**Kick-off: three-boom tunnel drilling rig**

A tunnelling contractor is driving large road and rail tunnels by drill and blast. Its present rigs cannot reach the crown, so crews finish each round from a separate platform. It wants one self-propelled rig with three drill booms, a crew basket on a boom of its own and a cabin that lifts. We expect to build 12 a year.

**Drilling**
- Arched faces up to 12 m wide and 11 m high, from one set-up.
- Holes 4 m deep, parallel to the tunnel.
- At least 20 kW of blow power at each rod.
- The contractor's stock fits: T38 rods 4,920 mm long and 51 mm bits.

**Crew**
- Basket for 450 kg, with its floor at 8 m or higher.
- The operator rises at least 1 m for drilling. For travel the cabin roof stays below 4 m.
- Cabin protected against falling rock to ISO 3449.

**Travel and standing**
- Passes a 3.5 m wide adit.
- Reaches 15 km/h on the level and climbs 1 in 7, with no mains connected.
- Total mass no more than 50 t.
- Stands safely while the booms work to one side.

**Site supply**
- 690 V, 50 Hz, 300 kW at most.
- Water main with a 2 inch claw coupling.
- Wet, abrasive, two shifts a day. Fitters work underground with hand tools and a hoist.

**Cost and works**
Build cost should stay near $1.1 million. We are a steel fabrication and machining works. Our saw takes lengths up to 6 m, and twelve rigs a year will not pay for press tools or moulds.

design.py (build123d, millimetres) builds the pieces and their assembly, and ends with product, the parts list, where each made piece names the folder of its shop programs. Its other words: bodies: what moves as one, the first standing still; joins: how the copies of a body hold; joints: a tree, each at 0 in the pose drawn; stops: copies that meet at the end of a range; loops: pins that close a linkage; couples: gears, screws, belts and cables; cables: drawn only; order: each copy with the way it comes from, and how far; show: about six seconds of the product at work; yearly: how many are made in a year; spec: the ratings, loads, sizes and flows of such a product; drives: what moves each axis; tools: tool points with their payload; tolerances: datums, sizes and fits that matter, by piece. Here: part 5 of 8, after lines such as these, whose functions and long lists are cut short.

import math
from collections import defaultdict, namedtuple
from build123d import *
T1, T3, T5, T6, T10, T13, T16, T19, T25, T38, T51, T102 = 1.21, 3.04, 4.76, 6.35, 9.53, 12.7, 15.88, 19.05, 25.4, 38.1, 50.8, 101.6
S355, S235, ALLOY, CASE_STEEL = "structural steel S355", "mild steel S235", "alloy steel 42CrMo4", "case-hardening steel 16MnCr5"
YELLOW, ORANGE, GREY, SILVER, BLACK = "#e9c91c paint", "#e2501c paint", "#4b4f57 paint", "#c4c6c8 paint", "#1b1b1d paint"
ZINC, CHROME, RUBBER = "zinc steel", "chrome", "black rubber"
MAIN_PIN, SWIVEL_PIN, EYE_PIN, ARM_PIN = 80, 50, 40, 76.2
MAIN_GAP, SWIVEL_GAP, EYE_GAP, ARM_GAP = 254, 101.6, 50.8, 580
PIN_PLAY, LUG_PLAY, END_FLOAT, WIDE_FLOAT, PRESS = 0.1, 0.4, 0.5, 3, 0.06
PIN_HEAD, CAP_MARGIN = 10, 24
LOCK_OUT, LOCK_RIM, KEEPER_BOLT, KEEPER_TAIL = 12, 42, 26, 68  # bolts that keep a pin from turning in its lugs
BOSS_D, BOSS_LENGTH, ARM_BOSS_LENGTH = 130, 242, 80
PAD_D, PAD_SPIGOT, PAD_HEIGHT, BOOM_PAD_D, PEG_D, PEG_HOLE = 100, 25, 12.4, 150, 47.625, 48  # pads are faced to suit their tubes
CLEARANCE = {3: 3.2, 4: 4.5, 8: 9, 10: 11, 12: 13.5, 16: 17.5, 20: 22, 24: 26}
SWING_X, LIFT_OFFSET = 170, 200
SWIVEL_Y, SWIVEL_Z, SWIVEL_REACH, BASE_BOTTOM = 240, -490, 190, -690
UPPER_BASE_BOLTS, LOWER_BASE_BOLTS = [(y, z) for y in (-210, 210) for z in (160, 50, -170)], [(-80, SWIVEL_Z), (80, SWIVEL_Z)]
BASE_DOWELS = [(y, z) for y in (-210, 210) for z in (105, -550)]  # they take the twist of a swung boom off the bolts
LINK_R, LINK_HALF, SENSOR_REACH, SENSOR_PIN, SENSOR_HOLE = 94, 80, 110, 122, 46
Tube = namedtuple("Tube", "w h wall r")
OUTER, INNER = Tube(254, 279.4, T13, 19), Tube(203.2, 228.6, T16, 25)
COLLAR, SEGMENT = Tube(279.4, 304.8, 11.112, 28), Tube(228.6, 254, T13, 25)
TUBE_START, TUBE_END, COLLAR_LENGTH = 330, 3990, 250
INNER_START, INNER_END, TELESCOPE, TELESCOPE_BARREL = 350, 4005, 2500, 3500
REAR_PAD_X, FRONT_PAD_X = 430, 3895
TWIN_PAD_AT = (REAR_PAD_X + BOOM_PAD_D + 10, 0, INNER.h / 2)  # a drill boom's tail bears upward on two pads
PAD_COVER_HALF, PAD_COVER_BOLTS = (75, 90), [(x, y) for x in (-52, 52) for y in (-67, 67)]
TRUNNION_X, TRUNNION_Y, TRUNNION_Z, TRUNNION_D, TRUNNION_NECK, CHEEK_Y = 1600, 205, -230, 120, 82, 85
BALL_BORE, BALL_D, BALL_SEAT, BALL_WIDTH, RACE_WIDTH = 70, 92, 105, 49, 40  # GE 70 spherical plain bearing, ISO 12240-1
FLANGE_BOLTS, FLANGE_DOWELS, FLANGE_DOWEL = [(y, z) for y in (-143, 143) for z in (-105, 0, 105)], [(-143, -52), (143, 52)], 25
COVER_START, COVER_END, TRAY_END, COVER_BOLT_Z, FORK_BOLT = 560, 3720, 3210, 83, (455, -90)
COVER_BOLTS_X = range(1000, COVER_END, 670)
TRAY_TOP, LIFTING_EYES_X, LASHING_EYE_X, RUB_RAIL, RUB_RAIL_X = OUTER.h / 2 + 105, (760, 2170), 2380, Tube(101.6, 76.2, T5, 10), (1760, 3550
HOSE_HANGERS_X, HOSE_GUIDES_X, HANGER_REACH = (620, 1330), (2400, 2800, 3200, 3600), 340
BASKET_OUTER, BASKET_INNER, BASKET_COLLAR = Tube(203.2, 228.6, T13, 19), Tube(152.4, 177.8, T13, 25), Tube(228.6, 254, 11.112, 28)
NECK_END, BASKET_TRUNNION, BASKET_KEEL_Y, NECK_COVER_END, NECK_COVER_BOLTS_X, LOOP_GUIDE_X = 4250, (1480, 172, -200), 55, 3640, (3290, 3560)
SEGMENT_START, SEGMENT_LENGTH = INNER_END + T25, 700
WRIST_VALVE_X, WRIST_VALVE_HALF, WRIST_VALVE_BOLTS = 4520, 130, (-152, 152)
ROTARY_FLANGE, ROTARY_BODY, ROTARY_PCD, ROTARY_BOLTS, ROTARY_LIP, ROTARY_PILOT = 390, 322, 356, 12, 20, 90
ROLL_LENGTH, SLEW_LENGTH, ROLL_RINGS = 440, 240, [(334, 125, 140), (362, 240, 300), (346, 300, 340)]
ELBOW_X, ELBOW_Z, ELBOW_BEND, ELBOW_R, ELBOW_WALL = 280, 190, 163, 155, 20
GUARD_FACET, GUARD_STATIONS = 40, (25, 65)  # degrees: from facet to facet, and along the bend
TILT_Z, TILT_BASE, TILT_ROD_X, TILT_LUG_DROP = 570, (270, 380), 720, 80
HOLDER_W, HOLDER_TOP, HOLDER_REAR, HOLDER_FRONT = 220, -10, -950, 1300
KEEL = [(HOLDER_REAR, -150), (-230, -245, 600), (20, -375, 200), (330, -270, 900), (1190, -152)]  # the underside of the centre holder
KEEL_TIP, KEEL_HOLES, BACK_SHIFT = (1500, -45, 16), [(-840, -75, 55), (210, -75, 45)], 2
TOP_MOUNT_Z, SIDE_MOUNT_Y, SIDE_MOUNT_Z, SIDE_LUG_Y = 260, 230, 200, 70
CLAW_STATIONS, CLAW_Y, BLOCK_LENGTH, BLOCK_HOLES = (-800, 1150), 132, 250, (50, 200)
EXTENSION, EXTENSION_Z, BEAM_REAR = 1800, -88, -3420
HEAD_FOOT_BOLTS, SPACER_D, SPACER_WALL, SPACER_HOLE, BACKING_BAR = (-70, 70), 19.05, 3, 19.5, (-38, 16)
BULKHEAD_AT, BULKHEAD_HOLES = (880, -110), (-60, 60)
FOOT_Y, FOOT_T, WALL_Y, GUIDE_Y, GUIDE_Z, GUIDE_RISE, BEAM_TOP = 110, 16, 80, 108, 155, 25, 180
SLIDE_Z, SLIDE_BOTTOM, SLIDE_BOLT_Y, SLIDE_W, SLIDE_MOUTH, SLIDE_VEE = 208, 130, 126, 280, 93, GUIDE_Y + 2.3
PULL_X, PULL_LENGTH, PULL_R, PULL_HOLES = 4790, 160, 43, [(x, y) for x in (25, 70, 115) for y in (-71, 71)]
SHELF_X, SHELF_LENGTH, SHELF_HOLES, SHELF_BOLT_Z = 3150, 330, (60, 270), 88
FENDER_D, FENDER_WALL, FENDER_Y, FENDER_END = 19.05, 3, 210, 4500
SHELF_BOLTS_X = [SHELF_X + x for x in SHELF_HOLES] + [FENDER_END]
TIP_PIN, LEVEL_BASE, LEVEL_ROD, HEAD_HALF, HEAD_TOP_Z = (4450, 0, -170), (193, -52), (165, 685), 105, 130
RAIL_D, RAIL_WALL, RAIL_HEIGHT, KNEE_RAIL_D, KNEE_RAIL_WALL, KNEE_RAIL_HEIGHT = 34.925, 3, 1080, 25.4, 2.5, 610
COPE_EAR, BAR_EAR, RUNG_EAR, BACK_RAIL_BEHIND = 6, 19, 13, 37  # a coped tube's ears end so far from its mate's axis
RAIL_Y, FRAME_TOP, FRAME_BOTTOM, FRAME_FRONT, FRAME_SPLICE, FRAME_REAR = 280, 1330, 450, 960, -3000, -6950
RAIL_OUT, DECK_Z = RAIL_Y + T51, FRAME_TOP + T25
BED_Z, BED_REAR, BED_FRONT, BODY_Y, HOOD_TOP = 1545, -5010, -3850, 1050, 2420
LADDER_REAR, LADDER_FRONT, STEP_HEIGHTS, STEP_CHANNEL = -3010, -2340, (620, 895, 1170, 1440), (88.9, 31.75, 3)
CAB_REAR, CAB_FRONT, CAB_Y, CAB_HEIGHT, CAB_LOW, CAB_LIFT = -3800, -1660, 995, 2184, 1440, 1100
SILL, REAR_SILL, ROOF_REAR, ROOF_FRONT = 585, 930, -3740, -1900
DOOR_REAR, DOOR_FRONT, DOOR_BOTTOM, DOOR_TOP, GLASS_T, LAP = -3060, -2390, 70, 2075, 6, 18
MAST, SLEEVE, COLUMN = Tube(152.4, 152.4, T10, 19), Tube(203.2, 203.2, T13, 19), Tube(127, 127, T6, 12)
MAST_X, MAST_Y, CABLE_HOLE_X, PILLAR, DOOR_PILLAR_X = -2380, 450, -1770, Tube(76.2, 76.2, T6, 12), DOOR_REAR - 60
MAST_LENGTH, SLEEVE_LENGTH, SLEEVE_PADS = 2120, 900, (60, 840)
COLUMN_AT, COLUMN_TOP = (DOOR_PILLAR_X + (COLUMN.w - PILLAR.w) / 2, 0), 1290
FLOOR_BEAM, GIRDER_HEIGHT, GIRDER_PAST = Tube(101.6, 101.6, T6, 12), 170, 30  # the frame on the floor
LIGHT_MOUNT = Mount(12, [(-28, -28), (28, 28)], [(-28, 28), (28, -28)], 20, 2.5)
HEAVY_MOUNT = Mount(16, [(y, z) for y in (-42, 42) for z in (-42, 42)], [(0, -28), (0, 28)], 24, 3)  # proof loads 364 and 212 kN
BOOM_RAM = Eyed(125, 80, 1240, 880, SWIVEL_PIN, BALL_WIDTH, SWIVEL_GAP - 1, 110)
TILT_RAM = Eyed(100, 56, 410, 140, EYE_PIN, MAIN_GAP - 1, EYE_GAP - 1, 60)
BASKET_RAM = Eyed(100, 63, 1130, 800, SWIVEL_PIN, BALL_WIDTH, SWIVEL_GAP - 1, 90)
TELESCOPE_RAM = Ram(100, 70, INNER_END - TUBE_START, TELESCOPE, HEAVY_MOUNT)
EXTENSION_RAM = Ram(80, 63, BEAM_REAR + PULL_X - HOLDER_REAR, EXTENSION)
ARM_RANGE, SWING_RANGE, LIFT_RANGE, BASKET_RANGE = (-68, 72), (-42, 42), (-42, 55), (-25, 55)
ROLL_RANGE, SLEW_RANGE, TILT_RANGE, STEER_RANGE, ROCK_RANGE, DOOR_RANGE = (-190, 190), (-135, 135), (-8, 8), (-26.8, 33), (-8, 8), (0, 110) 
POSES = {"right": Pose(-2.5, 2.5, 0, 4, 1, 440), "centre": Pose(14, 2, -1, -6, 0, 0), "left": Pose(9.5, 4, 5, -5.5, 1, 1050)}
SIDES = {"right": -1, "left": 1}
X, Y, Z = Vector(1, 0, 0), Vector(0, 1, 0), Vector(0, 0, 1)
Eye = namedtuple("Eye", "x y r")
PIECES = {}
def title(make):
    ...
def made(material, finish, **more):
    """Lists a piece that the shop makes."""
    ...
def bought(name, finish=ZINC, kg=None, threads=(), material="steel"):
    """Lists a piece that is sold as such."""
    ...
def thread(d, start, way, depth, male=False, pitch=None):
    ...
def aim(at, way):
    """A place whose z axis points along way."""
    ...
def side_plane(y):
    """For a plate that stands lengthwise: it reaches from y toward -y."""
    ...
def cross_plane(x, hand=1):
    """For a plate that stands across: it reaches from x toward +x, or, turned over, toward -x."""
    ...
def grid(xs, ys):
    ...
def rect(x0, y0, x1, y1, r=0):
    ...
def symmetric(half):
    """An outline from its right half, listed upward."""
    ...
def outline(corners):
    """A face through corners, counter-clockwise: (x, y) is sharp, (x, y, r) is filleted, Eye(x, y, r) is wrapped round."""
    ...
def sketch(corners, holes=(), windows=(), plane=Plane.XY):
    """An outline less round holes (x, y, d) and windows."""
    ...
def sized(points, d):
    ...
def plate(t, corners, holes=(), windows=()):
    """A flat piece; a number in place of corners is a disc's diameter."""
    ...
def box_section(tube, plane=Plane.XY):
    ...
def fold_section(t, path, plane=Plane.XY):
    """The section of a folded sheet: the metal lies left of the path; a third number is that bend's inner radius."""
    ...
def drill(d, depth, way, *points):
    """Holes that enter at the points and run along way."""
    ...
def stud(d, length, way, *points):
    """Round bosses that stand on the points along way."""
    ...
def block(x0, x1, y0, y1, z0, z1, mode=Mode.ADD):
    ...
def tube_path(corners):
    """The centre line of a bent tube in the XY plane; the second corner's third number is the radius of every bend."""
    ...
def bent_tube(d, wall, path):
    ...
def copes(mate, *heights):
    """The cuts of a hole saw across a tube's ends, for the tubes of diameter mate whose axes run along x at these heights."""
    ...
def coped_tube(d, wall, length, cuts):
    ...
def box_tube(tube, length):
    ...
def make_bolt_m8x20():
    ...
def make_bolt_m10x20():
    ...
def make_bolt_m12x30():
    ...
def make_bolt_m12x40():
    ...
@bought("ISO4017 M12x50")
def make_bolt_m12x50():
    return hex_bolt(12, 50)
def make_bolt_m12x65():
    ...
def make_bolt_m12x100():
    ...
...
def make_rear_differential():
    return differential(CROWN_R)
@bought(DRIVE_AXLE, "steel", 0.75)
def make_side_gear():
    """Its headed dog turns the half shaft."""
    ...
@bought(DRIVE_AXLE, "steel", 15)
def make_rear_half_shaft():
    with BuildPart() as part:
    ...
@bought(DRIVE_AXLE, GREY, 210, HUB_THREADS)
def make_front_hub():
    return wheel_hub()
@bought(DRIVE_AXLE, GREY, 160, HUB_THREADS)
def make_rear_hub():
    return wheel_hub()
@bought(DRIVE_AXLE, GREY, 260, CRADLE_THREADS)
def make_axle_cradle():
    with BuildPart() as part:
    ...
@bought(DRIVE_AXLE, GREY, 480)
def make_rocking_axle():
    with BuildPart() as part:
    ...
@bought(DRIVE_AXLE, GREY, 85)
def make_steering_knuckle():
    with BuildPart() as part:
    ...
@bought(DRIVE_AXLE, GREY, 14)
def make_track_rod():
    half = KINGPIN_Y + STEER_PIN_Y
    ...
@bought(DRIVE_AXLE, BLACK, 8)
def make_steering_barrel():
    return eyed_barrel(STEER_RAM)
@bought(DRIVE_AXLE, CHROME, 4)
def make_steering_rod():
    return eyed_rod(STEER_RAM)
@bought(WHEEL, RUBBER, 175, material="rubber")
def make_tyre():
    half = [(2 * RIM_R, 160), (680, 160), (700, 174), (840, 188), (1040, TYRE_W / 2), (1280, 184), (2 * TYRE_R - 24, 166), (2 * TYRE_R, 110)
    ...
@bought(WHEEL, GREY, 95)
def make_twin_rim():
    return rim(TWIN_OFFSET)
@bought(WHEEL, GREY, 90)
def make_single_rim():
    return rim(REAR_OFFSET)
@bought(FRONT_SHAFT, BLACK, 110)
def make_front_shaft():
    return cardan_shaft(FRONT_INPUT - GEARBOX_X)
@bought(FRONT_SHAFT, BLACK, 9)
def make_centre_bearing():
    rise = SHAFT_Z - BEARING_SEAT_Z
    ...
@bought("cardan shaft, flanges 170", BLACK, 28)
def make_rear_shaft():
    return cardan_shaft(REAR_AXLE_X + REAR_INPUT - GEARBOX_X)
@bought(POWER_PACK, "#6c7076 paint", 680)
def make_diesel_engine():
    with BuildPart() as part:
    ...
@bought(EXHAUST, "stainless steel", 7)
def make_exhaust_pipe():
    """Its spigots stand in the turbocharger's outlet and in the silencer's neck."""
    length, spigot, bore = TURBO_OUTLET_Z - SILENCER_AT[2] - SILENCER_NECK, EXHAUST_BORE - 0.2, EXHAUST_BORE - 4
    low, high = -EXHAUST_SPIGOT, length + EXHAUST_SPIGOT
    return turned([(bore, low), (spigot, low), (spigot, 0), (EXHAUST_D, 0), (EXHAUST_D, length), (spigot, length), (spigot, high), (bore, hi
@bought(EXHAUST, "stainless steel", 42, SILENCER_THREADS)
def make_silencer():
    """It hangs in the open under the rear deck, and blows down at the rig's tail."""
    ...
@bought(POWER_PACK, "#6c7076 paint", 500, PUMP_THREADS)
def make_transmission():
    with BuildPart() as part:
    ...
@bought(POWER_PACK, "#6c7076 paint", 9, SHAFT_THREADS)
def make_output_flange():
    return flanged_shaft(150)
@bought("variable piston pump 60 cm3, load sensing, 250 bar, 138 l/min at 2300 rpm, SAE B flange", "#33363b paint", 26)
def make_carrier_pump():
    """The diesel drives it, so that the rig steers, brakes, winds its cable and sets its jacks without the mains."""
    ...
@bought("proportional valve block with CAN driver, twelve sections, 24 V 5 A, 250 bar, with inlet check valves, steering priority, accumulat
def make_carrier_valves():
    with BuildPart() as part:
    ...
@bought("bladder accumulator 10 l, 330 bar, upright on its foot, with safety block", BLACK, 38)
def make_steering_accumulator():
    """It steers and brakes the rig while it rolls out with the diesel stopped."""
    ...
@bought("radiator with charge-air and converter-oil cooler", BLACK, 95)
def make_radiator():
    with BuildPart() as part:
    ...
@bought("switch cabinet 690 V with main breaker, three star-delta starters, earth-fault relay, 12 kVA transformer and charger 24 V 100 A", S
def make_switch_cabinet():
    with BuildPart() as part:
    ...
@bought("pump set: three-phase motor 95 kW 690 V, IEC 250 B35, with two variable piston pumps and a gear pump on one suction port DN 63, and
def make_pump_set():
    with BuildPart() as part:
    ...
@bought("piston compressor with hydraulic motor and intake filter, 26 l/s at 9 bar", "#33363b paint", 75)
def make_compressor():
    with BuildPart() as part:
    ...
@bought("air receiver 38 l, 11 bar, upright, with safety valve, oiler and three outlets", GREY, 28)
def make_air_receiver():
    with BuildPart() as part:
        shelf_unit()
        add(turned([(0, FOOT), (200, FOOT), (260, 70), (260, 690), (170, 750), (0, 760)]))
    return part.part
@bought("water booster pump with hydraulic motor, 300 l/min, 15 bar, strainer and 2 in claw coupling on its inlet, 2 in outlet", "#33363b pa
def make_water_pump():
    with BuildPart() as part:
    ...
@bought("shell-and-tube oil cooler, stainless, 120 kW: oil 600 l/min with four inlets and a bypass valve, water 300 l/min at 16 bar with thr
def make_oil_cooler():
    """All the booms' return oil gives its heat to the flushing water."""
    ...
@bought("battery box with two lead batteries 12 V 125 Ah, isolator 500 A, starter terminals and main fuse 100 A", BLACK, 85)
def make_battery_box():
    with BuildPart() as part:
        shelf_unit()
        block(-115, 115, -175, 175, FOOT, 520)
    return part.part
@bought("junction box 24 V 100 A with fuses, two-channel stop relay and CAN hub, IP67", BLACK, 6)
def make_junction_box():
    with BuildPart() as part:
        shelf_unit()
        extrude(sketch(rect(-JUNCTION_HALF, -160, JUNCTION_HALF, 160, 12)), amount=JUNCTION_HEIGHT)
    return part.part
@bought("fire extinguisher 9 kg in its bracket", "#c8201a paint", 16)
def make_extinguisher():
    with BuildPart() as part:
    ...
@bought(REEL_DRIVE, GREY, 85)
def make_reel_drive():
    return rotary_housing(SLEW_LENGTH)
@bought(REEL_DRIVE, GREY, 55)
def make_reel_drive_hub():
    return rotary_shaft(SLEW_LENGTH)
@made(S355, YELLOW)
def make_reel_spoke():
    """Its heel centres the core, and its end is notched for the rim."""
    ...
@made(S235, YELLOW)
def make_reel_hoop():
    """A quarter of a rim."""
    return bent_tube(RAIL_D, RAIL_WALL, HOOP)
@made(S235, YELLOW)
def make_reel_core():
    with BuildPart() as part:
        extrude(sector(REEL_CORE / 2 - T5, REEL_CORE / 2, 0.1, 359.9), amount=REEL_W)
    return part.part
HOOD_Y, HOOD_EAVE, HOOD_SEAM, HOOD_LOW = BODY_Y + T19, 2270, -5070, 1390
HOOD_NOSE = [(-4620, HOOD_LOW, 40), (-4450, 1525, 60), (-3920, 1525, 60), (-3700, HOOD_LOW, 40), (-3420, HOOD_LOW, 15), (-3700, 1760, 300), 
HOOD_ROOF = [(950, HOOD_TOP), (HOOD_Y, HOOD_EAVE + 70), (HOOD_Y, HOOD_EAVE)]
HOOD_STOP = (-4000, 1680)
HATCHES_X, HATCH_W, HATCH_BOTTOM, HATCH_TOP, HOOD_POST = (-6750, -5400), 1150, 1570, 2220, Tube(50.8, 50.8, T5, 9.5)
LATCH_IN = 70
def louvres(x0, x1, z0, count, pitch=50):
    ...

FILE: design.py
@made(S235, YELLOW)
def make_right_hood_panel():
    holes = sized(grid(HOOD_BOLTS_X[:2], [HOOD_BOLT_Z]), CLEARANCE[10]) + [(*HOOD_STOP, CLEARANCE[16])]
    hand_hold, vent = rect(-4935, 1452, -4795, 1492, 15), rect(-5000, HOOD_EAVE - 62, -3890, HOOD_EAVE - 15, 10)
    return plate(T3, [(-5050, HOOD_LOW), *HOOD_NOSE, (-5210, HOOD_EAVE), (-5050, 1900, 600)], holes, [hand_hold, vent])


@made(S235, YELLOW)
def make_left_hood_panel():
    holes = sized(grid(HOOD_BOLTS_X, [HOOD_BOLT_Z]), CLEARANCE[10]) + [(*HOOD_STOP, CLEARANCE[16])]
    return plate(T3, [(FRAME_REAR, HOOD_LOW), *HOOD_NOSE, (FRAME_REAR, HOOD_EAVE)], holes, [rect(x, HATCH_BOTTOM, x + HATCH_W, HATCH_TOP, 20) for x in HATCHES_X])


@made(S235, YELLOW)
def make_hood_door():
    """One opens on the switch cabinet, one on the pump sets and the carrier's valves."""
    latch = (HATCH_W - LATCH_IN, (HATCH_BOTTOM + HATCH_TOP) / 2, CLEARANCE[16])
    return plate(T5, rect(-LAP, HATCH_BOTTOM - LAP, HATCH_W + LAP, HATCH_TOP + LAP, 10), [latch], louvres(250, 850, 1700, 8))


@made(S235, YELLOW)
def make_hood_post():
    return box_tube(HOOD_POST, HOOD_EAVE - HATCH_BOTTOM)


@made(S235, YELLOW)
def make_front_hood_top():
    with BuildPart() as part:
        extrude(fold_section(T3, [(-y, z) for y, z in reversed(HOOD_ROOF)] + HOOD_ROOF, cross_plane(HOOD_SEAM)), amount=BED_FRONT - HOOD_SEAM)
    return part.part


@made(S235, YELLOW)
def make_rear_hood_top():
    with BuildPart() as part:
        extrude(fold_section(T3, [(REEL_BAY_Y, HOOD_EAVE), (REEL_BAY_Y, HOOD_TOP), *HOOD_ROOF], cross_plane(FRAME_REAR)), amount=HOOD_SEAM - FRAME_REAR)
    return part.part


@made(S235, YELLOW)
def make_rear_grille():
    corners = [(REEL_BAY_Y, DECK_Z + 2), (HOOD_Y + T3, DECK_Z + 2), (HOOD_Y + T3, HOOD_ROOF[1][1]), (950, HOOD_TOP + T3), (REEL_BAY_Y, HOOD_TOP + T3)]
    return plate(T3, corners, [(800, 1480, 90)], louvres(-430, -15, 1450, 16) + louvres(15, 430, 1450, 16))


LADDER_SEAT, STEP_Y, HANDRAIL = DECK_Z + T16, (1160, 1130, 1100, 1065), [(0, 0), (115, 0, 60), (115, 520), (0, 520)]


@made(S235, YELLOW)
def make_ladder_stringer():
    return plate(T10, [(820, LADDER_SEAT), (930, LADDER_SEAT, 20), (1030, 1240, 60), (1095, 585, 15), (1230, 585, 15), (1160, 1330, 200), (1125, 1475, 20), (1012, 1475, 15), (1012, 1415, 15), (820, 1415)])


@made(S235, YELLOW)
def make_ladder_foot():
    return plate(T16, rect(LADDER_REAR - 25, -50, LADDER_FRONT + 25, 50), sized(grid(LADDER_BOLTS, [0]), CLEARANCE[12]))


@made(S235, YELLOW)
def make_ladder_step():
    """A channel; its back is the tread."""
    half, (w, h, wall) = (LADDER_FRONT - LADDER_REAR) / 2, STEP_CHANNEL
    with BuildPart() as part:
        extrude(sketch(symmetric([(w / 2, 0), (w / 2, h), (w / 2 - wall, h), (w / 2 - wall, wall)]), plane=cross_plane(-half)), amount=2 * half)
        drill(24, wall, Z, *[(x, 0, 0) for x in range(-270, 271, 60)])
    return part.part


@made(S235, YELLOW)
def make_ladder_handrail():
    return bent_tube(KNEE_RAIL_D, KNEE_RAIL_WALL, tube_path(HANDRAIL))


CAB_LADDER_X, CAB_LADDER_W, CAB_LADDER_DROP, CAB_LADDER_Y = -2660, 500, 810, 965
RUNGS_Z, RUNG_COPES = (-520, -230), copes(RAIL_D, -RUNG_EAR, CAB_LADDER_W - RUNG_EAR)
CAB_LADDER = [(-CAB_LADDER_W / 2, 0), (-CAB_LADDER_W / 2, -CAB_LADDER_DROP, 75), (CAB_LADDER_W / 2, -CAB_LADDER_DROP), (CAB_LADDER_W / 2, 0)]


@made(S235, YELLOW)
def make_cabin_ladder():
    return bent_tube(RAIL_D, RAIL_WALL, tube_path(CAB_LADDER))


@made(S235, YELLOW)
def make_ladder_pad():
    return plate(T10, rect(-40, -28, 40, 28, 10), [(0, 0, 14)])


@made(S235, YELLOW)
def make_ladder_rung():
    return coped_tube(KNEE_RAIL_D, KNEE_RAIL_WALL, CAB_LADDER_W - 2 * RUNG_EAR, RUNG_COPES)


# ---------------------------------------------------------------- cabin

SEAT_X, PANEL_X, FURNITURE_BOLTS = -2700, -1950, (-130, 130)
SILL_BEAM, SILL_Y, FLOOR_BEAM_X = Tube(76.2, 76.2, T6, 12), 700, COLUMN_AT[0] - (COLUMN.w + FLOOR_BEAM.w) / 2
WAIST_X, PILLARS_X = -3270, (-3690, DOOR_PILLAR_X, DOOR_FRONT + PILLAR.w / 2)
ROOF_BEAM_Z, ROOF_BARS_X = CAB_HEIGHT - PILLAR.h / 2, (*PILLARS_X, -2740, -2100)  # against falling rock
REAR_WINDOW = [(-3745, 1120, 25), (-3250, 1120, 25), (-3270, 2040, 25), (-3700, 2040, 25)]
SIDE_WINDOW = [(-2320, 630, 25), (-1725, 630, 25), (-1942, DOOR_TOP - 10, 25), (-2320, DOOR_TOP - 10, 25)]
DOOR_WINDOW, KNEE_WINDOW = rect(DOOR_REAR + 40, 640, DOOR_FRONT - 40, DOOR_TOP - 30, 25), rect(DOOR_REAR + 45, 280, DOOR_FRONT - 85, 440, 10)
VENT_X, VENT_Z, VENT_SCREWS = (-3705, -3230), (75, 440), grid((-3630, -3250), (90, 425))
TRIM_X, TRIM_Z, TRIM_SCREWS = (DOOR_FRONT + 25, CAB_FRONT - 5), (2, 110), grid((-2280, -1750), (30, 85))
SCREEN_LENGTH, BACK_LENGTH = math.hypot(CAB_FRONT - ROOF_FRONT, CAB_HEIGHT - SILL), math.hypot(ROOF_REAR - CAB_REAR, CAB_HEIGHT - REAR_SILL)
SCREEN_WINDOW, BACK_WINDOW = rect(-920, 50, 920, SCREEN_LENGTH - 150, 30), rect(-880, 190, 880, BACK_LENGTH - 140, 30)
ROOF_LAMPS, DOOR_LATCH = grid((-750, -280, 280, 750), [SCREEN_LENGTH - 70]), (DOOR_FRONT - LATCH_IN, 170)


@made(S235, YELLOW)
def make_cabin_floor():
    room = MAST.w / 2 + 16
    column = rect(COLUMN_AT[0] - 54, COLUMN_AT[1] - 54, COLUMN_AT[0] + 54, COLUMN_AT[1] + 54, 5)
    holes = [(CABLE_HOLE_X, 0, 80)] + sized(grid((SEAT_X, PANEL_X), FURNITURE_BOLTS), CLEARANCE[12])
    return plate(T10, rect(CAB_REAR + T5, -CAB_Y, CAB_FRONT - T5, CAB_Y), holes, [column] + [rect(MAST_X - room, y - room, MAST_X + room, y + room, 10) for y in (-MAST_Y, MAST_Y)])


@made(S235, YELLOW)
def make_cabin_sill():
    return box_tube(SILL_BEAM, 1650)


@made(S355, GREY)
def make_floor_beam():
    """It carries the door pillars on the lift column."""
    return box_tube(FLOOR_BEAM, 2 * CAB_Y)


@made(S355, GREY)
def make_sleeve_tie():
    return box_tube(FLOOR_BEAM, 2 * MAST_Y - SLEEVE.h)


@made(S355, GREY)
def make_sleeve_stay():
    return box_tube(PILLAR, CAB_Y - PILLAR.h - MAST_Y - SLEEVE.h / 2)


@made(S355, GREY)
def make_floor_girder():
    """Two of them flank the lift column, and lead its push and its moment under the seat to the sleeves' tie."""
    half, rear, front = FLOOR_BEAM.w / 2 + LUG_PLAY, FLOOR_BEAM_X - FLOOR_BEAM.w / 2 - GIRDER_PAST, MAST_X + FLOOR_BEAM.w / 2 + GIRDER_PAST
    top = FLOOR_BEAM.h, FLOOR_BEAM.r
    notches = [corner for x in (FLOOR_BEAM_X, MAST_X) for corner in ((x - half, 0), (x - half, *top), (x + half, *top), (x + half, 0))]
    return plate(T19, [(rear, 0), *notches, (front, 0), (front, GIRDER_HEIGHT, 40), (rear, GIRDER_HEIGHT, 40)])


@made(S235, YELLOW)
def make_cabin_side():
    door = [(DOOR_FRONT, SILL), (DOOR_FRONT, DOOR_BOTTOM, 20), (DOOR_REAR, DOOR_BOTTOM, 20), (DOOR_REAR, SILL)]
    return plate(T5, [(CAB_REAR, 0), (CAB_FRONT, 0), (CAB_FRONT, SILL), *door, (WAIST_X, SILL), (CAB_REAR, REAR_SILL)], sized(VENT_SCREWS + TRIM_SCREWS, 4), [rect(VENT_X[0] + 58, VENT_Z[0] + 35, VENT_X[1] - 50, VENT_Z[1] - 30, 10)])


@made(S235, YELLOW)
def make_vent_cover():
    return plate(T3, rect(VENT_X[0], VENT_Z[0], VENT_X[1], VENT_Z[1], 8), sized(VENT_SCREWS, CLEARANCE[4]), louvres(-3640, -3290, 120, 8, 38))


@made(S235, YELLOW)
def make_side_trim():
    return plate(T3, rect(TRIM_X[0], TRIM_Z[0], TRIM_X[1], TRIM_Z[1], 4), sized(TRIM_SCREWS, CLEARANCE[4]))


@made(S235, GREY)
def make_side_frame():
    door = [(DOOR_REAR, SILL), (DOOR_REAR, DOOR_TOP, 20), (DOOR_FRONT, DOOR_TOP, 20), (DOOR_FRONT, SILL)]
    return plate(T5, [(CAB_REAR, REAR_SILL), (WAIST_X, SILL), *door, (CAB_FRONT, SILL), (ROOF_FRONT, CAB_HEIGHT), (ROOF_REAR, CAB_HEIGHT)], windows=[REAR_WINDOW, SIDE_WINDOW])


@made(S235, YELLOW)
def make_cabin_front():
    return plate(T5, rect(-CAB_Y, 0, CAB_Y, SILL))


@made(S235, GREY)
def make_screen_frame():
    return plate(T5, rect(-CAB_Y, 1, CAB_Y, SCREEN_LENGTH - 1), sized(ROOF_LAMPS, CLEARANCE[16]), [SCREEN_WINDOW])


@made(S235, YELLOW)
def make_cabin_back():
    return plate(T5, rect(-CAB_Y, 0, CAB_Y, REAR_SILL))


@made(S235, GREY)
def make_back_frame():
    return plate(T5, rect(-CAB_Y, 1, CAB_Y, BACK_LENGTH - 1), windows=[BACK_WINDOW])


@made(S355, GREY)
def make_cabin_pillar():
    return box_tube(PILLAR, ROOF_BEAM_Z - PILLAR.h / 2 - T10)


@made(S355, GREY)
def make_roof_beam():
    return box_tube(PILLAR, ROOF_FRONT - 30 - PILLARS_X[0] + PILLAR.w / 2)


@made(S355, GREY)
def make_roof_bar():
    return box_tube(PILLAR, 2 * (CAB_Y - PILLAR.w))


@made(S355, GREY)
def make_cabin_roof():
    half = CAB_Y + 22
    with BuildPart() as part:
        extrude(fold_section(T6, [(-half, CAB_HEIGHT - 80), (-half, CAB_HEIGHT), (half, CAB_HEIGHT), (half, CAB_HEIGHT - 80)], cross_plane(CAB_REAR)), amount=1990)
    return part.part


@made(S355, GREY)
def make_mast_sleeve():
    with BuildPart() as part:
        extrude(box_section(SLEEVE), amount=SLEEVE_LENGTH)
        for x, y, out in round_the_tube(SLEEVE, 0):
            drill(PAD_SPIGOT, SLEEVE.wall, -Vector(*out), *[(x, y, z) for z in SLEEVE_PADS])
    return part.part


@made(S355, GREY)
def make_lift_column():
    return box_tube(COLUMN, COLUMN_TOP - T10)


@made(S235, YELLOW)
def make_door_panel():
    return plate(T5, rect(DOOR_REAR - LAP, DOOR_BOTTOM - LAP, DOOR_FRONT + LAP, SILL), [(*DOOR_LATCH, CLEARANCE[16])], [KNEE_WINDOW])


@made(S235, BLACK)
def make_door_frame():
    return plate(T5, rect(DOOR_REAR - LAP, SILL, DOOR_FRONT + LAP, DOOR_TOP + LAP), windows=[DOOR_WINDOW])


@made(S235, YELLOW)
def make_door_step_plate():
    return plate(T5, rect(DOOR_REAR + 10, 100, DOOR_FRONT - 135, 250, 15))


HINGE, HINGE_D, HINGE_RISE, HINGES_Z, DOOR_GAP = "weld-on butt hinge 120 x 60 with a stop at 110 deg", 18, 16, (400, 1750), 1
LEAF_FACE = DOOR_GAP + T5 - HINGE_RISE
LEAF_BACK = LEAF_FACE + 4


@bought(HINGE, GREY, 0.35)
def make_fixed_leaf():
    with BuildPart() as part:
        block(6, 28, -HINGE_RISE, 4 - HINGE_RISE, -60, 60)
        for z in (-60, 25.2):
            extrude(sketch([(6, -HINGE_RISE), (22, -HINGE_RISE), Eye(0, 0, HINGE_D / 2)], plane=Plane.XY.offset(z)), amount=34.8)
        stud(7.9, 100, Z, (0, 0, -50))
        stop = [tuple(Vector(x, LEAF_BACK).rotate(Axis.Z, -DOOR_RANGE[1]))[:2] for x in (-32, -24)]
        extrude(sketch([(14, -HINGE_RISE), (28, -HINGE_RISE), (12, 32), *stop, (14, 10)], plane=Plane.XY.offset(-25)), amount=50)
    return part.part


@bought(HINGE, GREY, 0.2)
def make_moving_leaf():
    with BuildPart() as part:
        block(-34, -12, LEAF_FACE, LEAF_BACK, -60, 60)
        extrude(sketch([(-20, LEAF_FACE), (-6, LEAF_FACE), Eye(0, 0, HINGE_D / 2 - 0.5)], [(0, 0, 8)], plane=Plane.XY.offset(-25)), amount=50)
    return part.part


@bought("door handle for a slam latch, M16 stud", "black plastic", 0.4, STUD)
def make_door_handle():
    with BuildPart() as part:
        extrude(sketch(rect(-45, -55, 45, 55, 12)), amount=22)
        extrude(sketch(rect(-32, -42, 32, 10, 8), plane=Plane.XY.offset(22)), amount=-14, mode=Mode.SUBTRACT)
        stud(16, 24, -Z, (0, 0, 0))
    return part.part


LATCH = "rotary slam latch with inside release and weld-on striker"


@bought(LATCH, ZINC, 0.5, [thread(16, (0, 0, 0), Z, 24)])
def make_door_latch():
    with BuildPart() as part:
        block(-45, LATCH_IN - 11.5, -30, 30, 0, 34)
        drill(16, 24, Z, (0, 0, 0))
    return part.part


@bought(LATCH, ZINC, 0.12)
def make_striker():
    with BuildPart() as part:
        block(LATCH_IN - 10, LATCH_IN, -25, 25, 18, 44)
    return part.part


def pane(window):
    """Glass that laps over its window all round."""
    with BuildPart() as part:
        with BuildSketch():
            add(outline(window))
            offset(amount=LAP)
        extrude(amount=GLASS_T)
    return part.part


def glass(name, kg):
    return bought(f"tinted safety glass {GLASS_T} mm, cut to size: {name}", "#5a7078 clear", kg, material="glass")


@glass("rear side window", 7.3)
def make_rear_pane():
    return pane(REAR_WINDOW)


@glass("front side window", 11.5)
def make_side_pane():
    return pane(SIDE_WINDOW)


@glass("door window", 13.5)
def make_door_pane():
    return pane(DOOR_WINDOW)


@glass("lower door window", 1.7)
def make_knee_pane():
    return pane(KNEE_WINDOW)


@glass("windscreen", 41)
def make_windscreen():
    return pane(SCREEN_WINDOW)


@glass("back window", 26)
def make_back_pane():
    return pane(BACK_WINDOW)


FURNITURE_THREADS = [thread(12, (0, y, 0), Z, 24) for y in FURNITURE_BOLTS]


@bought("operator's suspension seat on a two-legged riser", BLACK, 45, FURNITURE_THREADS)
def make_seat():
    with BuildPart() as part:
        block(-150, 150, -170, 170, 0, 400)
        block(-150, 150, -95, 95, 0, GIRDER_HEIGHT + 20, Mode.SUBTRACT)
        extrude(sketch([(-230, 400), (250, 400), (250, 510, 40), (-130, 500, 30), (-200, 1180, 40), (-310, 1170, 40)], plane=side_plane(240)), amount=480)
        tap(FURNITURE_THREADS)
    return part.part


@bought("operator's panel: colour display, CAN master, two joysticks, steering wheel and stop button, 24 V 60 W", BLACK, 55, FURNITURE_THREADS)
def make_operator_panel():
    with BuildPart() as part:
        block(-80, 80, -170, 170, 0, 850)
        extrude(sketch([(-220, 850), (90, 850), (90, 1330), (40, 1330), (-20, 980), (-220, 920)], plane=side_plane(330)), amount=660)
        stud(36, 170, Z, (-150, -240, 900), (-150, 240, 900))
        tap(FURNITURE_THREADS)
    return part.part


@bought("basket control box with joysticks and stop button, CANopen, 24 V 5 W, M16 stud", YELLOW, 9, STUD)
def make_basket_controls():
    with BuildPart() as part:
        extrude(sketch(rect(-250, -260, 70, 60, 60)), amount=380)
        stud(16, 24, -Z, (0, 0, 0))
    return part.part


# ---------------------------------------------------------------- layout: every copy, its body, its joins and its step

PLACES, BODIES = defaultdict(list), defaultdict(list, carrier=[])
JOINS, JOINTS, LOOPS, COUPLES, DRIVES, TOOLS, CABLES, STOPS = [], [], [], [], [], [], [], []
CONTROLS, BENCHES, RAM_SEATS, SENSORS, FITTINGS = {}, {}, {}, {}, defaultdict(list)


def located(at):
    return Location(at) if isinstance(at, Plane) else at if isinstance(at, Location) else Pos(*at)

def bolt_length(make):
    size = PIECES[title(make)]["bought"].partition("x")[2]
    return int(size) if size.isdigit() else 40


class Bench:
    """A sub-assembly. What is put on it is placed in its frame and belongs to its body."""

    def __init__(self, name, body, frame, steps=None):
        self.name, self.body, self.frame, self.steps = name, body, frame, [] if steps is None else steps

    def on(self, at=Location(), body=None):
        """The same bench, seen from another frame or body."""
        return Bench(self.name, body or self.body, self.frame * located(at), self.steps)

    def aside(self, name, at=Location(), body=None):
        """A new bench, for what is built apart."""
        return Bench(name, body or self.body, self.frame * located(at))

    def point(self, *at):
        return (self.frame * Pos(*at)).position

    def way(self, way):
        return self.point(*way) - self.frame.position

    def place(self, make, at=Location(), **joins):
        PLACES[make].append(self.frame * located(at))
        copy = f"{title(make)}-{len(PLACES[make])}"
        BODIES[self.body].append(copy)
        for kind, others in joins.items():
            JOINS.extend([copy, other, kind] for other in ([others] if isinstance(others, str) else others))
        return copy

    def step(self, copies, way, travel):
        """way is the side that the copies come from, or a list of moves from their place outward."""
        moves = {"path": [self.way(move) for move in way]} if isinstance(way, list) else {"from": self.way(way), "travel": travel}
        self.steps.append({"put": copies, **moves})
        return copies

    def put(self, make, at=Location(), way=Z, travel=300, **joins):
        return self.step([self.place(make, at, **joins)], way, travel)[0]

    def put_each(self, make, places, way=Z, travel=300, **joins):
        return self.step([self.place(make, at, **joins) for at in places], way, travel)

    def put_pair(self, make, inner, t, at=(0, 0, 0), **joins):
        """Two plates that stand lengthwise, inner to each side of the middle."""
        return [self.put(make, located(at) * Location(side_plane(y)), Y * s, **joins) for s, y in ((-1, -inner), (1, inner + t))]

    def bolt(self, make, out, *points, then=()):
        """Bolts or nuts that bear on the points and come from out; then is the rest of their way, outward."""
        travel = bolt_length(make) + 5
        return self.put_each(make, [aim(p, out) for p in points], [out * travel, *then] if then else out, travel)

    def bolt_round(self, make, out, points, across, then=()):
        """Bolts round something: those of each side are brought in from that side."""
        for s in (-1, 1):
            self.bolt(make, out, *[p for p in points if (Vector(p).dot(across) > 1e-6) == (s > 0)], then=[across * s, *then])

    def take(self, group, way, travel=400):
        self.steps.append({"group": group.name, "steps": group.steps})
        self.step(["@" + group.name], way, travel)

    def joint(self, name, kind, on, at, axis, limits=None, pose=0, **more):
        """This bench's body moves on the other."""
        span = {"range": [limits[0] - pose, limits[1] - pose]} if limits else {}
        BENCHES[self.body] = self
        JOINTS.append({"name": name, "type": kind, "on": on, "moves": self.body, "at": self.point(*at), "axis": self.way(axis), **span, **more})


ORIGIN = (0, 0, 0)


def drive(joint, by, rated, peak, speed, **more):
    DRIVES.append({"joint": joint, "by": list(by), "rated": rated, "peak": peak, "speed": speed, "brake": True, **more})


def pin(bench, make, d, grip, at, way, lock):
    """A headed pin, pushed in along way through the lugs centred on at; the bolt through its head lies toward lock."""
    seat, tip = bench.on(Plane(Vector(at) - way * (grip / 2), lock, way)), grip + END_FLOAT
    seat.put(make, way=-Z, travel=grip + 20)
    seat.bolt(make_bolt_m8x20, -Z, (d / 2 + LOCK_OUT, 0, -PIN_HEAD))
    seat.put(make_large_cap, (0, 0, tip), travel=30)
    seat.bolt(make_bolt_m16x35, Z, (0, 0, tip + T10))


def keep(end, locked=True):
    """Nipple and keeper on a pin's end; the bench's z looks out of the pin, its x toward the keeper's tail."""
    end.put(make_grease_nipple, travel=50)
    end.put(make_pin_keeper, travel=30)
    tail = [(KEEPER_TAIL, 0, T10)] * locked
    end.bolt(make_bolt_m12x30, Z, (0, -KEEPER_BOLT, T10), (0, KEEPER_BOLT, T10), *tail, then=[Z * 15])


def main_pin(bench, make, grip, at, way, tail):
    """Gives the bench on its head."""
    end = bench.on(Plane(Vector(at) + way * (grip / 2), tail, way))
    end.put(make, (0, 0, -grip - END_FLOAT), -Z, grip + 20)
    keep(end)
    return end.on(Pos(0, 0, -grip - END_FLOAT - PIN_HEAD) * Rot(180, 0, 0))


def angle_sensor(head, link, toward):
    """The housing on a pin's head, and the lever, which points toward its hole in the cross link."""
    lever = Bench(head.name, link.body, Location(Plane(head.frame.position, link.way(toward), head.way(Z))))
    head.step([head.place(make_angle_sensor), lever.place(make_sensor_lever)], Z, SENSOR_PIN + 10)
    return head


def arm_pin(bench, at):
    rear = bench.on(Plane(Vector(at) - X * (PIVOT_GRIP / 2), Z, -X))
    rear.put(make_arm_pin, Rot(180, 0, 0), Z, PIVOT_GRIP + 30)
    keep(rear)
    keep(rear.on(Pos(0, 0, -PIVOT_GRIP - WIDE_FLOAT) * Rot(180, 0, 0)), locked=False)


def pivot_eyes(bench, at, rear, front):
    """The two eyes of an arm's pin, welded through the rear and the front plate."""
    for s, plate_copy in ((-1, rear), (1, front)):
        bench.put(make_pivot_eye, Plane(Vector(at) + X * (s * ARM_GAP / 2), Z, X * s), X * s, 60, weld=plate_copy)


def bushes(bench, make, seat, at, way, length):
    for s in (-1, 1):
        bench.put(make, aim(Vector(at) + way * (s * length / 2), way * s), way * s, 90, press=seat)


def welded_boss(bench, plates, at=ORIGIN, way=Y):
    boss = bench.put(make_boss, aim(Vector(at) - way * (BOSS_LENGTH / 2), way), way, weld=plates)
    bushes(bench, make_main_bush, boss, at, way, BOSS_LENGTH)


def between(bench, start, end, axis):
    """A place at start whose x points to end and whose y is axis; all three in the shop's frame."""
    along = (end - start).normalized()
    return bench.frame.inverse() * Location(Plane(start, along, along.cross(axis))), (end - start).length


def pinned_cylinder(bench, name, ram, makes, base, eye, axis):
    """A cylinder whose barrel swings on one body and whose rod's eye closes the loop on another: (body, point) each."""
    at, length = between(bench, base[1], eye[1], axis)
    barrel, rod = bench.on(at, f"{name} barrel"), bench.on(at * Pos(length, 0, 0), f"{name} rod")
    barrel.joint(f"{name} pivot", "hinge", base[0], ORIGIN, Y)
    rod.joint(f"{name} stroke", "slide", barrel.body, ORIGIN, X, (ram.closed, ram.closed + ram.stroke), length)
    LOOPS.append({"between": [rod.body, eye[0]], "at": eye[1], "axis": axis})
    return [barrel.place(makes[0]), rod.place(makes[1])]


def bolted_cylinder(bench, ram, makes, rod_body, out=0, way=X, travel=None):
    """A cylinder along the bench's x, bolted by its base through a plate behind the origin; out is its stroke as drawn."""
    pair = [bench.place(makes[0]), bench.on(body=rod_body).place(makes[1], (ram.closed + out, 0, 0))]
    return bench.step(pair, way, travel or ram.closed + out)


def base_bolts(bench, name, make, t, then=(), mount=LIGHT_MOUNT):
    bench.bolt(make, -X, *[(-t, y, z) for y, z in mount.bolts], then=then)
    RAM_SEATS[name] = bench, mount.ports


def base_dowels(bench, root, seat):
    """They are pressed into the plate that a boom's base is bolted to; root is the boom's place on its face."""
    face = bench.on(Pos(*root) * Location(cross_plane(-T25)))
    face.put_each(make_flange_dowel, [(y, z, 0.4) for y, z in BASE_DOWELS], travel=60, press=seat)


def weld_drill_tubes(boom, inner, inboard):
    """Gives the inner tube."""
    tube = boom.put(make_outer_tube)
    boom.put(make_boom_bulkhead, cross_plane(TUBE_START - T25), -X, weld=tube)
    boom.put_pair(make_boom_fork, MAIN_GAP / 2, T25, weld=tube)
    for s in (-1, 1):
        boom.bolt(make_bolt_m16x35, Y * s, (FORK_BOLT[0], s * MAIN_GRIP / 2, FORK_BOLT[1]))
    boom.put(make_collar, way=X, weld=tube)
    cheeks = boom.put_pair(make_trunnion_cheek, CHEEK_Y, T25, (TRUNNION_X, 0, TRUNNION_Z), weld=tube)
    boom.put(make_trunnion, aim((TRUNNION_X, 0, TRUNNION_Z), Y), Y, 450, weld=cheeks)
    for make, stations in ((make_hose_hanger, HOSE_HANGERS_X), (make_hose_guide, HOSE_GUIDES_X)):
        boom.put_each(make, [Pos(x, inboard * OUTER.w / 2, 0) * Location(cross_plane(0, inboard)) for x in stations], Y * inboard, weld=tube)
    boom.put(make_lifting_eye, Pos(LASHING_EYE_X, 0, -OUTER.h / 2) * Rot(180, 0, 0) * Location(side_plane(T13 / 2)), -Z, weld=tube)
    slider, end = inner.put(make_inner_tube), inner.on(cross_plane(INNER_END))
    flange = end.put(make_inner_flange, weld=slider)
    end.put_each(make_flange_dowel, [(y, z, 0.4) for y, z in FLANGE_DOWELS], travel=60, press=flange)
    return slider


def weld_basket_tubes(boom, inner, inboard):
    """Gives the neck."""
    tube, (x, _, z) = boom.put(make_basket_tube), BASKET_TRUNNION
    boom.put(make_boom_bulkhead, cross_plane(TUBE_START - T25), -X, weld=tube)
    keels = boom.put_pair(make_basket_keel, BASKET_KEEL_Y, T25, (x, 0, z), weld=tube)
    for s, doubler in zip((-1, 1), boom.put_pair(make_tube_doubler, BASKET_OUTER.w / 2, T25, weld=tube)):
        boom.put(make_basket_fork, side_plane(s * MAIN_GAP / 2 + T25 * (s > 0)), Y * s, weld=doubler)
        if s == inboard:
            boom.put(make_hose_guide, Pos(HOSE_HANGERS_X[0], s * MAIN_GAP / 2, 0) * Location(cross_plane(0, s)), Y * s, weld=doubler)
    boom.put(make_basket_collar, way=X, weld=tube)
    boom.put(make_hose_guide, Pos(LOOP_GUIDE_X, inboard * BASKET_OUTER.w / 2, 0) * Location(cross_plane(0, inboard)), Y * inboard, weld=tube)
    boom.put(make_basket_trunnion, aim((x, 0, z), Y), Y, 450, weld=keels)
    boom.put(make_rub_rail, Pos(0, 0, -(BASKET_OUTER.h + RUB_RAIL.h) / 2) * Location(cross_plane(RUB_RAIL_X[0])), -Z, weld=tube)
    neck = inner.put(make_neck_tube)
    inner.put(make_neck_end, cross_plane(INNER_END), X, weld=neck)
    welded_boss(inner, inner.put_pair(make_tip_cheek, BASKET_INNER.w / 2, T25, TIP_PIN, weld=neck), TIP_PIN)
    return neck


def build_boom(parent, name, root, swing, lift, lift_range, inboard, basket=False):
    """Base, cross link, outer and inner tube. Gives the boom's own bench, its inner tube's, and a function that pins it to its base."""
    base = parent.aside(f"{name} boom with base", root)
    link = base.aside(f"{name} cross link", Pos(SWING_X, 0, 0) * Rot(0, 0, swing), f"{name} cross link")
    boom = link.aside(f"{name} boom", Pos(LIFT_OFFSET, 0, 0) * Rot(0, -lift, 0), f"{name} boom")
    inner = boom.aside(f"{name} inner tube", body=f"{name} inner tube")
    link.joint(f"{name} swing", "hinge", base.body, ORIGIN, Z, SWING_RANGE, swing)
    boom.joint(f"{name} lift", "hinge", link.body, ORIGIN, -Y, lift_range, lift)
    inner.joint(f"{name} telescope", "slide", boom.body, (FRONT_PAD_X, 0, 0), X, (0, TELESCOPE))

    outside, inside, collar_tube, end = (BASKET_OUTER, BASKET_INNER, BASKET_COLLAR, NECK_END) if basket else (OUTER, INNER, COLLAR, INNER_END)
    slider = (weld_basket_tubes if basket else weld_drill_tubes)(boom, inner, inboard)
    ram = bolted_cylinder(boom.on((TUBE_START, 0, 0)), TELESCOPE_RAM, (make_neck_barrel if basket else make_telescope_barrel, make_telescope_rod), inner.body)
    base_bolts(boom.on((TUBE_START, 0, 0)), f"{name} telescope", make_flange_screw, T25, mount=HEAVY_MOUNT)
    drive(f"{name} telescope", ram, 100000, 125000, 200)

    for y, z, out in round_the_tube(inside, 0):
        inner.put(make_rear_pad, aim((REAR_PAD_X, y, z), Vector(0, *out)), Vector(0, *out), 30, press=slider)
    if not basket:
        inner.put(make_rear_pad, TWIN_PAD_AT, travel=30, press=slider)
    for y, z, out in round_the_tube(outside, outside.wall):
        inner.on(body=boom.body).put(make_front_pad, aim((FRONT_PAD_X, y, z), -Vector(0, *out)), Vector(0, *out), 30)
    boom.take(inner, X, end - INNER_START)
    for k, seat in enumerate(on_collar(collar_tube), 1):
        cover = boom.aside(f"{name} pad cover {k}", seat)
        cover.put(make_pad_peg, Pos(0, 0, T10) * Rot(180, 0, 0), travel=60, weld=cover.put(make_pad_cover))
        boom.on(seat).take(cover, Z, 60)
        boom.on(seat).bolt(make_bolt_m10x20, Z, *[(x, y, T10) for x, y in PAD_COVER_BOLTS])
    tip = boom.on(body=inner.body)
    tip.bolt(make_bolt_m24x60, X, (INNER_END + T25, 0, 0), then=[X * (end - INNER_END + 20)])
    if basket:
        tray = boom.aside("hose tray")
        tray.put_each(make_lifting_eye, [Pos(x, 0, TRAY_TOP + T3) * Location(side_plane(T13 / 2)) for x in LIFTING_EYES_X], weld=tray.put(make_hose_tray))
        boom.take(tray, Z, 300)
    boom.put(make_neck_cover if basket else make_boom_cover)
    bolts = [(x, OUTER.w / 2) for x in COVER_BOLTS_X if x < TRAY_END or not basket] + grid(NECK_COVER_BOLTS_X, [BASKET_OUTER.w / 2]) * basket
    for s in (-1, 1):
        boom.bolt(make_bolt_m10x20, Y * s, *[(x, s * (y + T3), COVER_BOLT_Z) for x, y in bolts])

    def pin_to_base():
        plate_copy = base.put(make_base_plate, cross_plane(0))
        for make, middle in ((make_swing_lug, 0), (make_swivel_lug, SWIVEL_Z)):
            lugs = base.put_each(make, [(0, 0, middle + z) for z in (-SWING_GRIP / 2, MAIN_GAP / 2)], X, weld=plate_copy)
        base.put(make_root_rib, side_plane(T25 / 2), X, weld=[plate_copy, *lugs])
        upright = link.put(make_link_block, (0, 0, -T102 / 2))
        level = link.put(make_link_block, Plane((LIFT_OFFSET, -T102 / 2, 0), -X, Y), X, weld=upright)
        welded_boss(link, upright, way=Z)
        welded_boss(link, level, (LIFT_OFFSET, 0, 0))
        base.take(link, X)
        SENSORS[f"{name} swing"] = angle_sensor(main_pin(base, make_swing_pin, SWING_GRIP, (SWING_X, 0, 0), -Z, -X), link, X)
        with_boom = Bench(base.name, boom.body, boom.frame, base.steps)
        with_boom.take(boom, X, 250)
        SENSORS[f"{name} lift"] = angle_sensor(main_pin(with_boom, make_main_pin, MAIN_GRIP, ORIGIN, Y * inboard, X), link, -X)
        rams = [boom_cylinder(base, with_boom, f"{name} {side} cylinder", s, basket) for side, s in SIDES.items()]
        drive(f"{name} swing", rams[0], *((40000, 50000) if basket else (85000, 105000)), 8, **{"with": f"{name} lift"})
        drive(f"{name} lift", rams[1], *((100000, 130000) if basket else (215000, 270000)), 6, **{"with": f"{name} swing"})
        parent.on(root).take(base, X, 200)
        parent.on(root).bolt_round(make_bolt_m20x75, X, [(T51, y, z) for y, z in UPPER_BASE_BOLTS], Y * 450)
        parent.on(root).bolt(make_bolt_m20x75, X, *[(T51, y, z) for y, z in LOWER_BASE_BOLTS], then=[X * 230 - Z * 90, -Z * 140])

    return boom, tip, pin_to_base


def boom_cylinder(base, boom, name, s, basket):
    """One leg of the tripod: swivel fork and rod at the base, barrel and spherical bearing on the boom's trunnion."""
    size, makes = (BASKET_RAM, (make_basket_cylinder_barrel, make_basket_cylinder_rod)) if basket else (BOOM_RAM, (make_boom_cylinder_barrel, make_boom_cylinder_rod))
    x, y, z = BASKET_TRUNNION if basket else (TRUNNION_X, TRUNNION_Y, TRUNNION_Z)
    axis, ball = Vector(SWING_X, s * SWIVEL_Y, SWIVEL_Z), Vector(x, s * y, z)
    reach = (base.frame.inverse() * Pos(boom.point(*ball))).position - axis
    fork = base.aside(name, Pos(axis) * Rot(0, 0, math.degrees(math.atan2(reach.Y, reach.X))), f"{name} fork")
    fork.joint(f"{name} swivel", "hinge", base.body, ORIGIN, Z)
    hub = fork.put(make_link_block, (0, 0, -T102 / 2))
    fork.put_pair(make_swivel_ear, SWIVEL_GAP / 2, T25, weld=hub)
    welded_boss(fork, hub, way=Z)

    at, length = between(fork, boom.point(*ball), fork.point(SWIVEL_REACH, 0, 0), -fork.way(Y))
    rod, barrel = fork.on(at * Pos(length, 0, 0), f"{name} rod"), fork.on(at, f"{name} barrel")
    rod.joint(f"{name} pivot", "hinge", fork.body, ORIGIN, Y)
    barrel.joint(f"{name} stroke", "slide", rod.body, ORIGIN, -X, (size.closed, size.closed + size.stroke), length)
    LOOPS.append({"between": [barrel.body, boom.body], "at": boom.point(*ball), "axis": boom.way(Y), "type": "ball"})
    ram = fork.step([barrel.place(makes[0]), rod.place(makes[1])], X, 200)
    pin(fork, make_swivel_pin, SWIVEL_PIN, SWIVEL_GRIP, (SWIVEL_REACH, 0, 0), Y * -s, -X)
    barrel.step([barrel.place(make_bearing_race, aim(ORIGIN, Y), press=ram[0]), boom.place(make_bearing_ball, aim(ball, Y))], Y, 60)

    boom.take(fork, Y * s, 350)
    tip = ball + Y * (s * BALL_WIDTH / 2)
    boom.put(make_large_cap, aim(tip, Y * s), Y * s, 30)
    boom.bolt(make_bolt_m16x35, Y * s, tip + Y * (s * T10))
    main_pin(base, make_swing_pin, SWING_GRIP, axis, -Z, -X)
    return ram


def rotary_unit(bench, makes, length, body, angle):
    """Bolts a rotary unit on along the bench's z. Gives its two copies, and the bench at its output face."""
    output = bench.on(Pos(0, 0, length) * Rot(0, 0, angle), body)
    pair = bench.step([bench.place(makes[0]), output.place(makes[1], (0, 0, -length))], Z, 200)
    bench.bolt_round(make_flange_screw, Z, [(x, y, ROTARY_LIP) for x, y in ROTARY_HOLES], X * 420)
    return pair, output


def output_screws(output, across=X):
    output.bolt_round(make_flange_screw, -Z, [(x, y, -ROTARY_LIP) for x, y in ROTARY_HOLES], across * 420)


def flange_bolts(tip):
    tip.bolt(make_bolt_m20x55, X, *[(SEGMENT_START + T25, y, z) for y, z in FLANGE_BOLTS])


def build_drill_boom(parent, name, root, side):
    """side is -1 or 1 where the feed lies beside its holder, and 0 where it lies on top."""
    pose, hand, inboard = POSES[name], 1 if side < 0 else -1, 1 if side < 0 else -1
    boom, tip, pin_to_base = build_boom(parent, name, root, pose.swing, pose.lift, LIFT_RANGE, inboard)

    segment = tip.aside(f"{name} segment")
    tube = segment.put(make_segment_tube)
    segment.put(make_mating_flange, cross_plane(SEGMENT_START), -X, weld=tube)
    segment.put(make_round_flange, cross_plane(SEGMENT_START + SEGMENT_LENGTH - T25), X, weld=tube)
    tip.take(segment, X, 100)
    flange_bolts(tip)
    valves = tip.on(Plane((WRIST_VALVE_X, hand * SEGMENT.w / 2, 0), X, Y * hand))
    valves.put(make_wrist_valves)
    valves.bolt(make_bolt_m12x30, Z, *[(x, 0, 14) for x in WRIST_VALVE_BOLTS])

    unit, rolled = rotary_unit(tip.on(cross_plane(SEGMENT_START + SEGMENT_LENGTH)), (make_roll_housing, make_roll_shaft), ROLL_LENGTH, f"{name} elbow", pose.roll)
    rolled.joint(f"{name} roll", "hinge", tip.body, ORIGIN, Z, ROLL_RANGE, pose.roll)
    drive(f"{name} roll", unit, 20000, 24000, 20)
    elbow = rolled.on(Location(cross_plane(0)).inverse())
    bend = elbow.aside(f"{name} elbow")
    casting = bend.put(make_elbow)
    for end in ELBOW_ENDS:
        bend.put(make_round_flange, end.offset(-T25), -end.z_dir, weld=casting)
    elbow.take(bend, X, 100)
    output_screws(rolled)
    for station in GUARD_STATIONS:
        at, out = on_elbow(0, ELBOW_R, station)
        elbow.put(make_elbow_guard, Plane(at, Y.cross(out), out), out, 100)
        for angle in (-GUARD_FACET, GUARD_FACET):
            at, out = on_elbow(angle, ELBOW_R + T5, station)
            elbow.bolt(make_bolt_m10x20, out, at)

    unit, slewed = rotary_unit(elbow.on((ELBOW_X, 0, ELBOW_Z)), (make_slew_housing, make_slew_shaft), SLEW_LENGTH, f"{name} bracket", pose.slew)
    slewed.joint(f"{name} feed swing", "hinge", elbow.body, ORIGIN, Z, SLEW_RANGE, pose.slew)
    drive(f"{name} feed swing", unit, 20000, 24000, 20)
    wrist = slewed.on((0, 0, -BRACKET_Z))
    bracket = wrist.aside(f"{name} bracket")
    bracket.put_pair(make_bracket_cheek, MAIN_GAP / 2, T25, weld=bracket.put(make_round_flange, (0, 0, BRACKET_Z)))
    wrist.take(bracket, Z, 100)
    output_screws(slewed, Y)

    tilted = wrist.on(Pos(0, 0, TILT_Z) * Rot(0, -pose.tilt, 0), f"{name} holder")
    tilted.joint(f"{name} tilt", "hinge", wrist.body, ORIGIN, -Y, TILT_RANGE, pose.tilt)
    mount = Pos(0, -side * SIDE_MOUNT_Y, SIDE_MOUNT_Z) * Rot(side * 90, 0, 0) if side else Pos(0, 0, TOP_MOUNT_Z)
    holder = tilted.aside(f"{name} holder", mount)
    eye = build_holder(holder, holder.on(mount.inverse()), side, hand)
    feed = holder.aside(f"{name} feed", (BEAM_REAR + pose.extension, 0, 0), f"{name} beam")
    seat = holder.on((HOLDER_REAR, 0, EXTENSION_Z))
    drive(f"{name} extension", bolted_cylinder(seat, EXTENSION_RAM, (make_extension_barrel, make_extension_rod), feed.body, pose.extension), 38000, 46000, 200)
    base_bolts(seat, f"{name} extension", make_bolt_m12x40, T19)
    holder.bolt(make_bolt_m12x40, Z, *[(CLAW_STATIONS[1], y, HOLDER_TOP) for y in HEAD_FOOT_BOLTS])
    wrist.take(holder, Z)
    main_pin(wrist, make_main_pin, MAIN_GRIP, (0, 0, TILT_Z), Y, -Z)
    base = (TILT_BASE[0], 0, TILT_BASE[1])
    ram = pinned_cylinder(wrist, f"{name} tilt cylinder", TILT_RAM, (make_tilt_cylinder_barrel, make_tilt_cylinder_rod), (wrist.body, wrist.point(*base)), (holder.body, tilted.point(*eye.position)), wrist.way(Y))
    drive(f"{name} tilt", wrist.step(ram, -Z, 700), 25000, 31000, 5)
    pin(wrist, make_long_eye_pin, EYE_PIN, MAIN_GRIP, base, Y, Z)
    pin(tilted.on(eye), make_eye_pin, EYE_PIN, EYE_GRIP, ORIGIN, Y, Z)

    build_feed(feed, name)
    feed.joint(f"{name} extension", "slide", holder.body, (-BEAM_REAR, 0, 0), X, (0, EXTENSION), pose.extension)
    cradle = tilted.on(mount)
    cradle.take(feed, Z, 200)
    for x in CLAW_STATIONS:
        for s in (-1, 1):
            cradle.put(make_claw, Pos(x, 0, 0) * Rot(0, 0, 90 - 90 * s), Y * s, 100)
        cradle.put_each(make_claw_spacer, [(x + dx, y, HOLDER_TOP) for dx, y in CLAW_HOLES], travel=50)
        for s in (-1, 1):
            cradle.put(make_backing_bar, Pos(x, s * CLAW_Y, CLAW_TOP) * Rot(0, 0, 90 - 90 * s), Y * s, 100)
        cradle.bolt(make_bolt_m12x65, Z, *[(x + dx, y, CLAW_TOP + T6) for dx, y in CLAW_HOLES])
    cradle.on(body=feed.body).bolt(make_bolt_m20x55, X, (BEAM_REAR + pose.extension + PULL_X + T25, 0, EXTENSION_Z))
    fitted = Bench(parent.name, feed.body, feed.frame, boom.steps)
    shelf, turn = fitted.aside(f"{name} hose shelf"), 90 - 90 * hand
    fender = shelf.put(make_hose_fender, Pos(0, 0, FENDER_Z) * Rot(turn, 0, 0), X, weld=shelf.put(make_hose_shelf, Pos(SHELF_X + SHELF_LENGTH / 2, 0, 0) * Rot(0, 0, turn)))
    shelf.put(make_fender_foot, Pos(FENDER_END, 0, 0) * Rot(0, 0, turn) * Location(side_plane(WALL_Y + T5)), Y * -hand, weld=fender)
    fitted.take(shelf, Y * hand, 300)
    fitted.bolt(make_bolt_m8x20, Y * hand, *[(x, hand * (WALL_Y + T5), SHELF_BOLT_Z) for x in SHELF_BOLTS_X], then=[X * 400])
    pin_to_base()
    return {"base": parent.on(root), "boom": boom, "tip": tip, "elbow": elbow, "holder": holder, "feed": feed, "hand": hand, "side": side}


def build_holder(holder, tilted, side, hand):
    """The bow that the beam slides in. Gives the place of the tilt cylinder's eye."""
    back = holder.put(make_holder_back if side else make_centre_holder_back)
    sides = holder.put_pair(make_holder_side if side else make_centre_holder_side, HOLDER_W / 2 - T13, T13, weld=back)
    holder.put(make_holder_end, cross_plane(HOLDER_REAR - T19), -X, weld=sides)
    holder.put_each(make_claw_plate, [(x, 0, HOLDER_TOP - T19) for x in CLAW_STATIONS], weld=sides)
    if side:
        under = sides[hand > 0]
        bearers = [tilted.put(make_side_lug, side_plane(y), -Z, weld=under) for y in (-SIDE_LUG_Y, SIDE_LUG_Y + T25)]
        foot = Pos(TILT_ROD_X, 0, SIDE_MOUNT_Z - HOLDER_W / 2)
    else:
        (x0, z0, _), (x1, z1) = KEEL[-2:]
        under, bearers, slope = back, sides, (z1 - z0) / (x1 - x0)
        foot = Pos(TILT_ROD_X - 20, 0, TOP_MOUNT_Z + z0 + slope * (TILT_ROD_X - 20 - BACK_SHIFT - x0)) * Rot(0, -math.degrees(math.atan(slope)), 0)
    tilted.put_pair(make_eye_lug, EYE_GAP / 2, T19, foot, weld=under)
    welded_boss(tilted, bearers)
    x, z = BULKHEAD_AT
    holder.put(make_hose_bulkhead, Plane((x, hand * HOLDER_W / 2, z), X, Y * hand), Y * hand)
    for dx in BULKHEAD_HOLES:
        holder.put(make_bolt_m12x30, aim((x + dx, hand * (HOLDER_W / 2 + BULKHEAD_FOOT), z), Y * hand), [Y * (hand * 30.5), X * dx])
    return foot * Pos(0, 0, -TILT_LUG_DROP)


def slide_blocks(bench, *starts):
    places = [Pos(start + BLOCK_LENGTH / 2, 0, 0) * Rot(0, 0, turn) for start in starts for turn in (0, 180)]
    bench.put_each(make_slide_block, places, -Z, 100)
    bench.put_each(make_slide_spacer, [(x, y, SLIDE_BOTTOM) for x, y in slide_holes(*starts)], -Z, 100)
    bench.put_each(make_backing_bar, [at * Pos(0, SLIDE_BOLT_Y, SLIDE_BOTTOM - T6) for at in places], -Z, 100)
    bench.bolt(make_bolt_m12x100, -Z, *[(x, y, SLIDE_BOTTOM - T6) for x, y in slide_holes(*starts)])
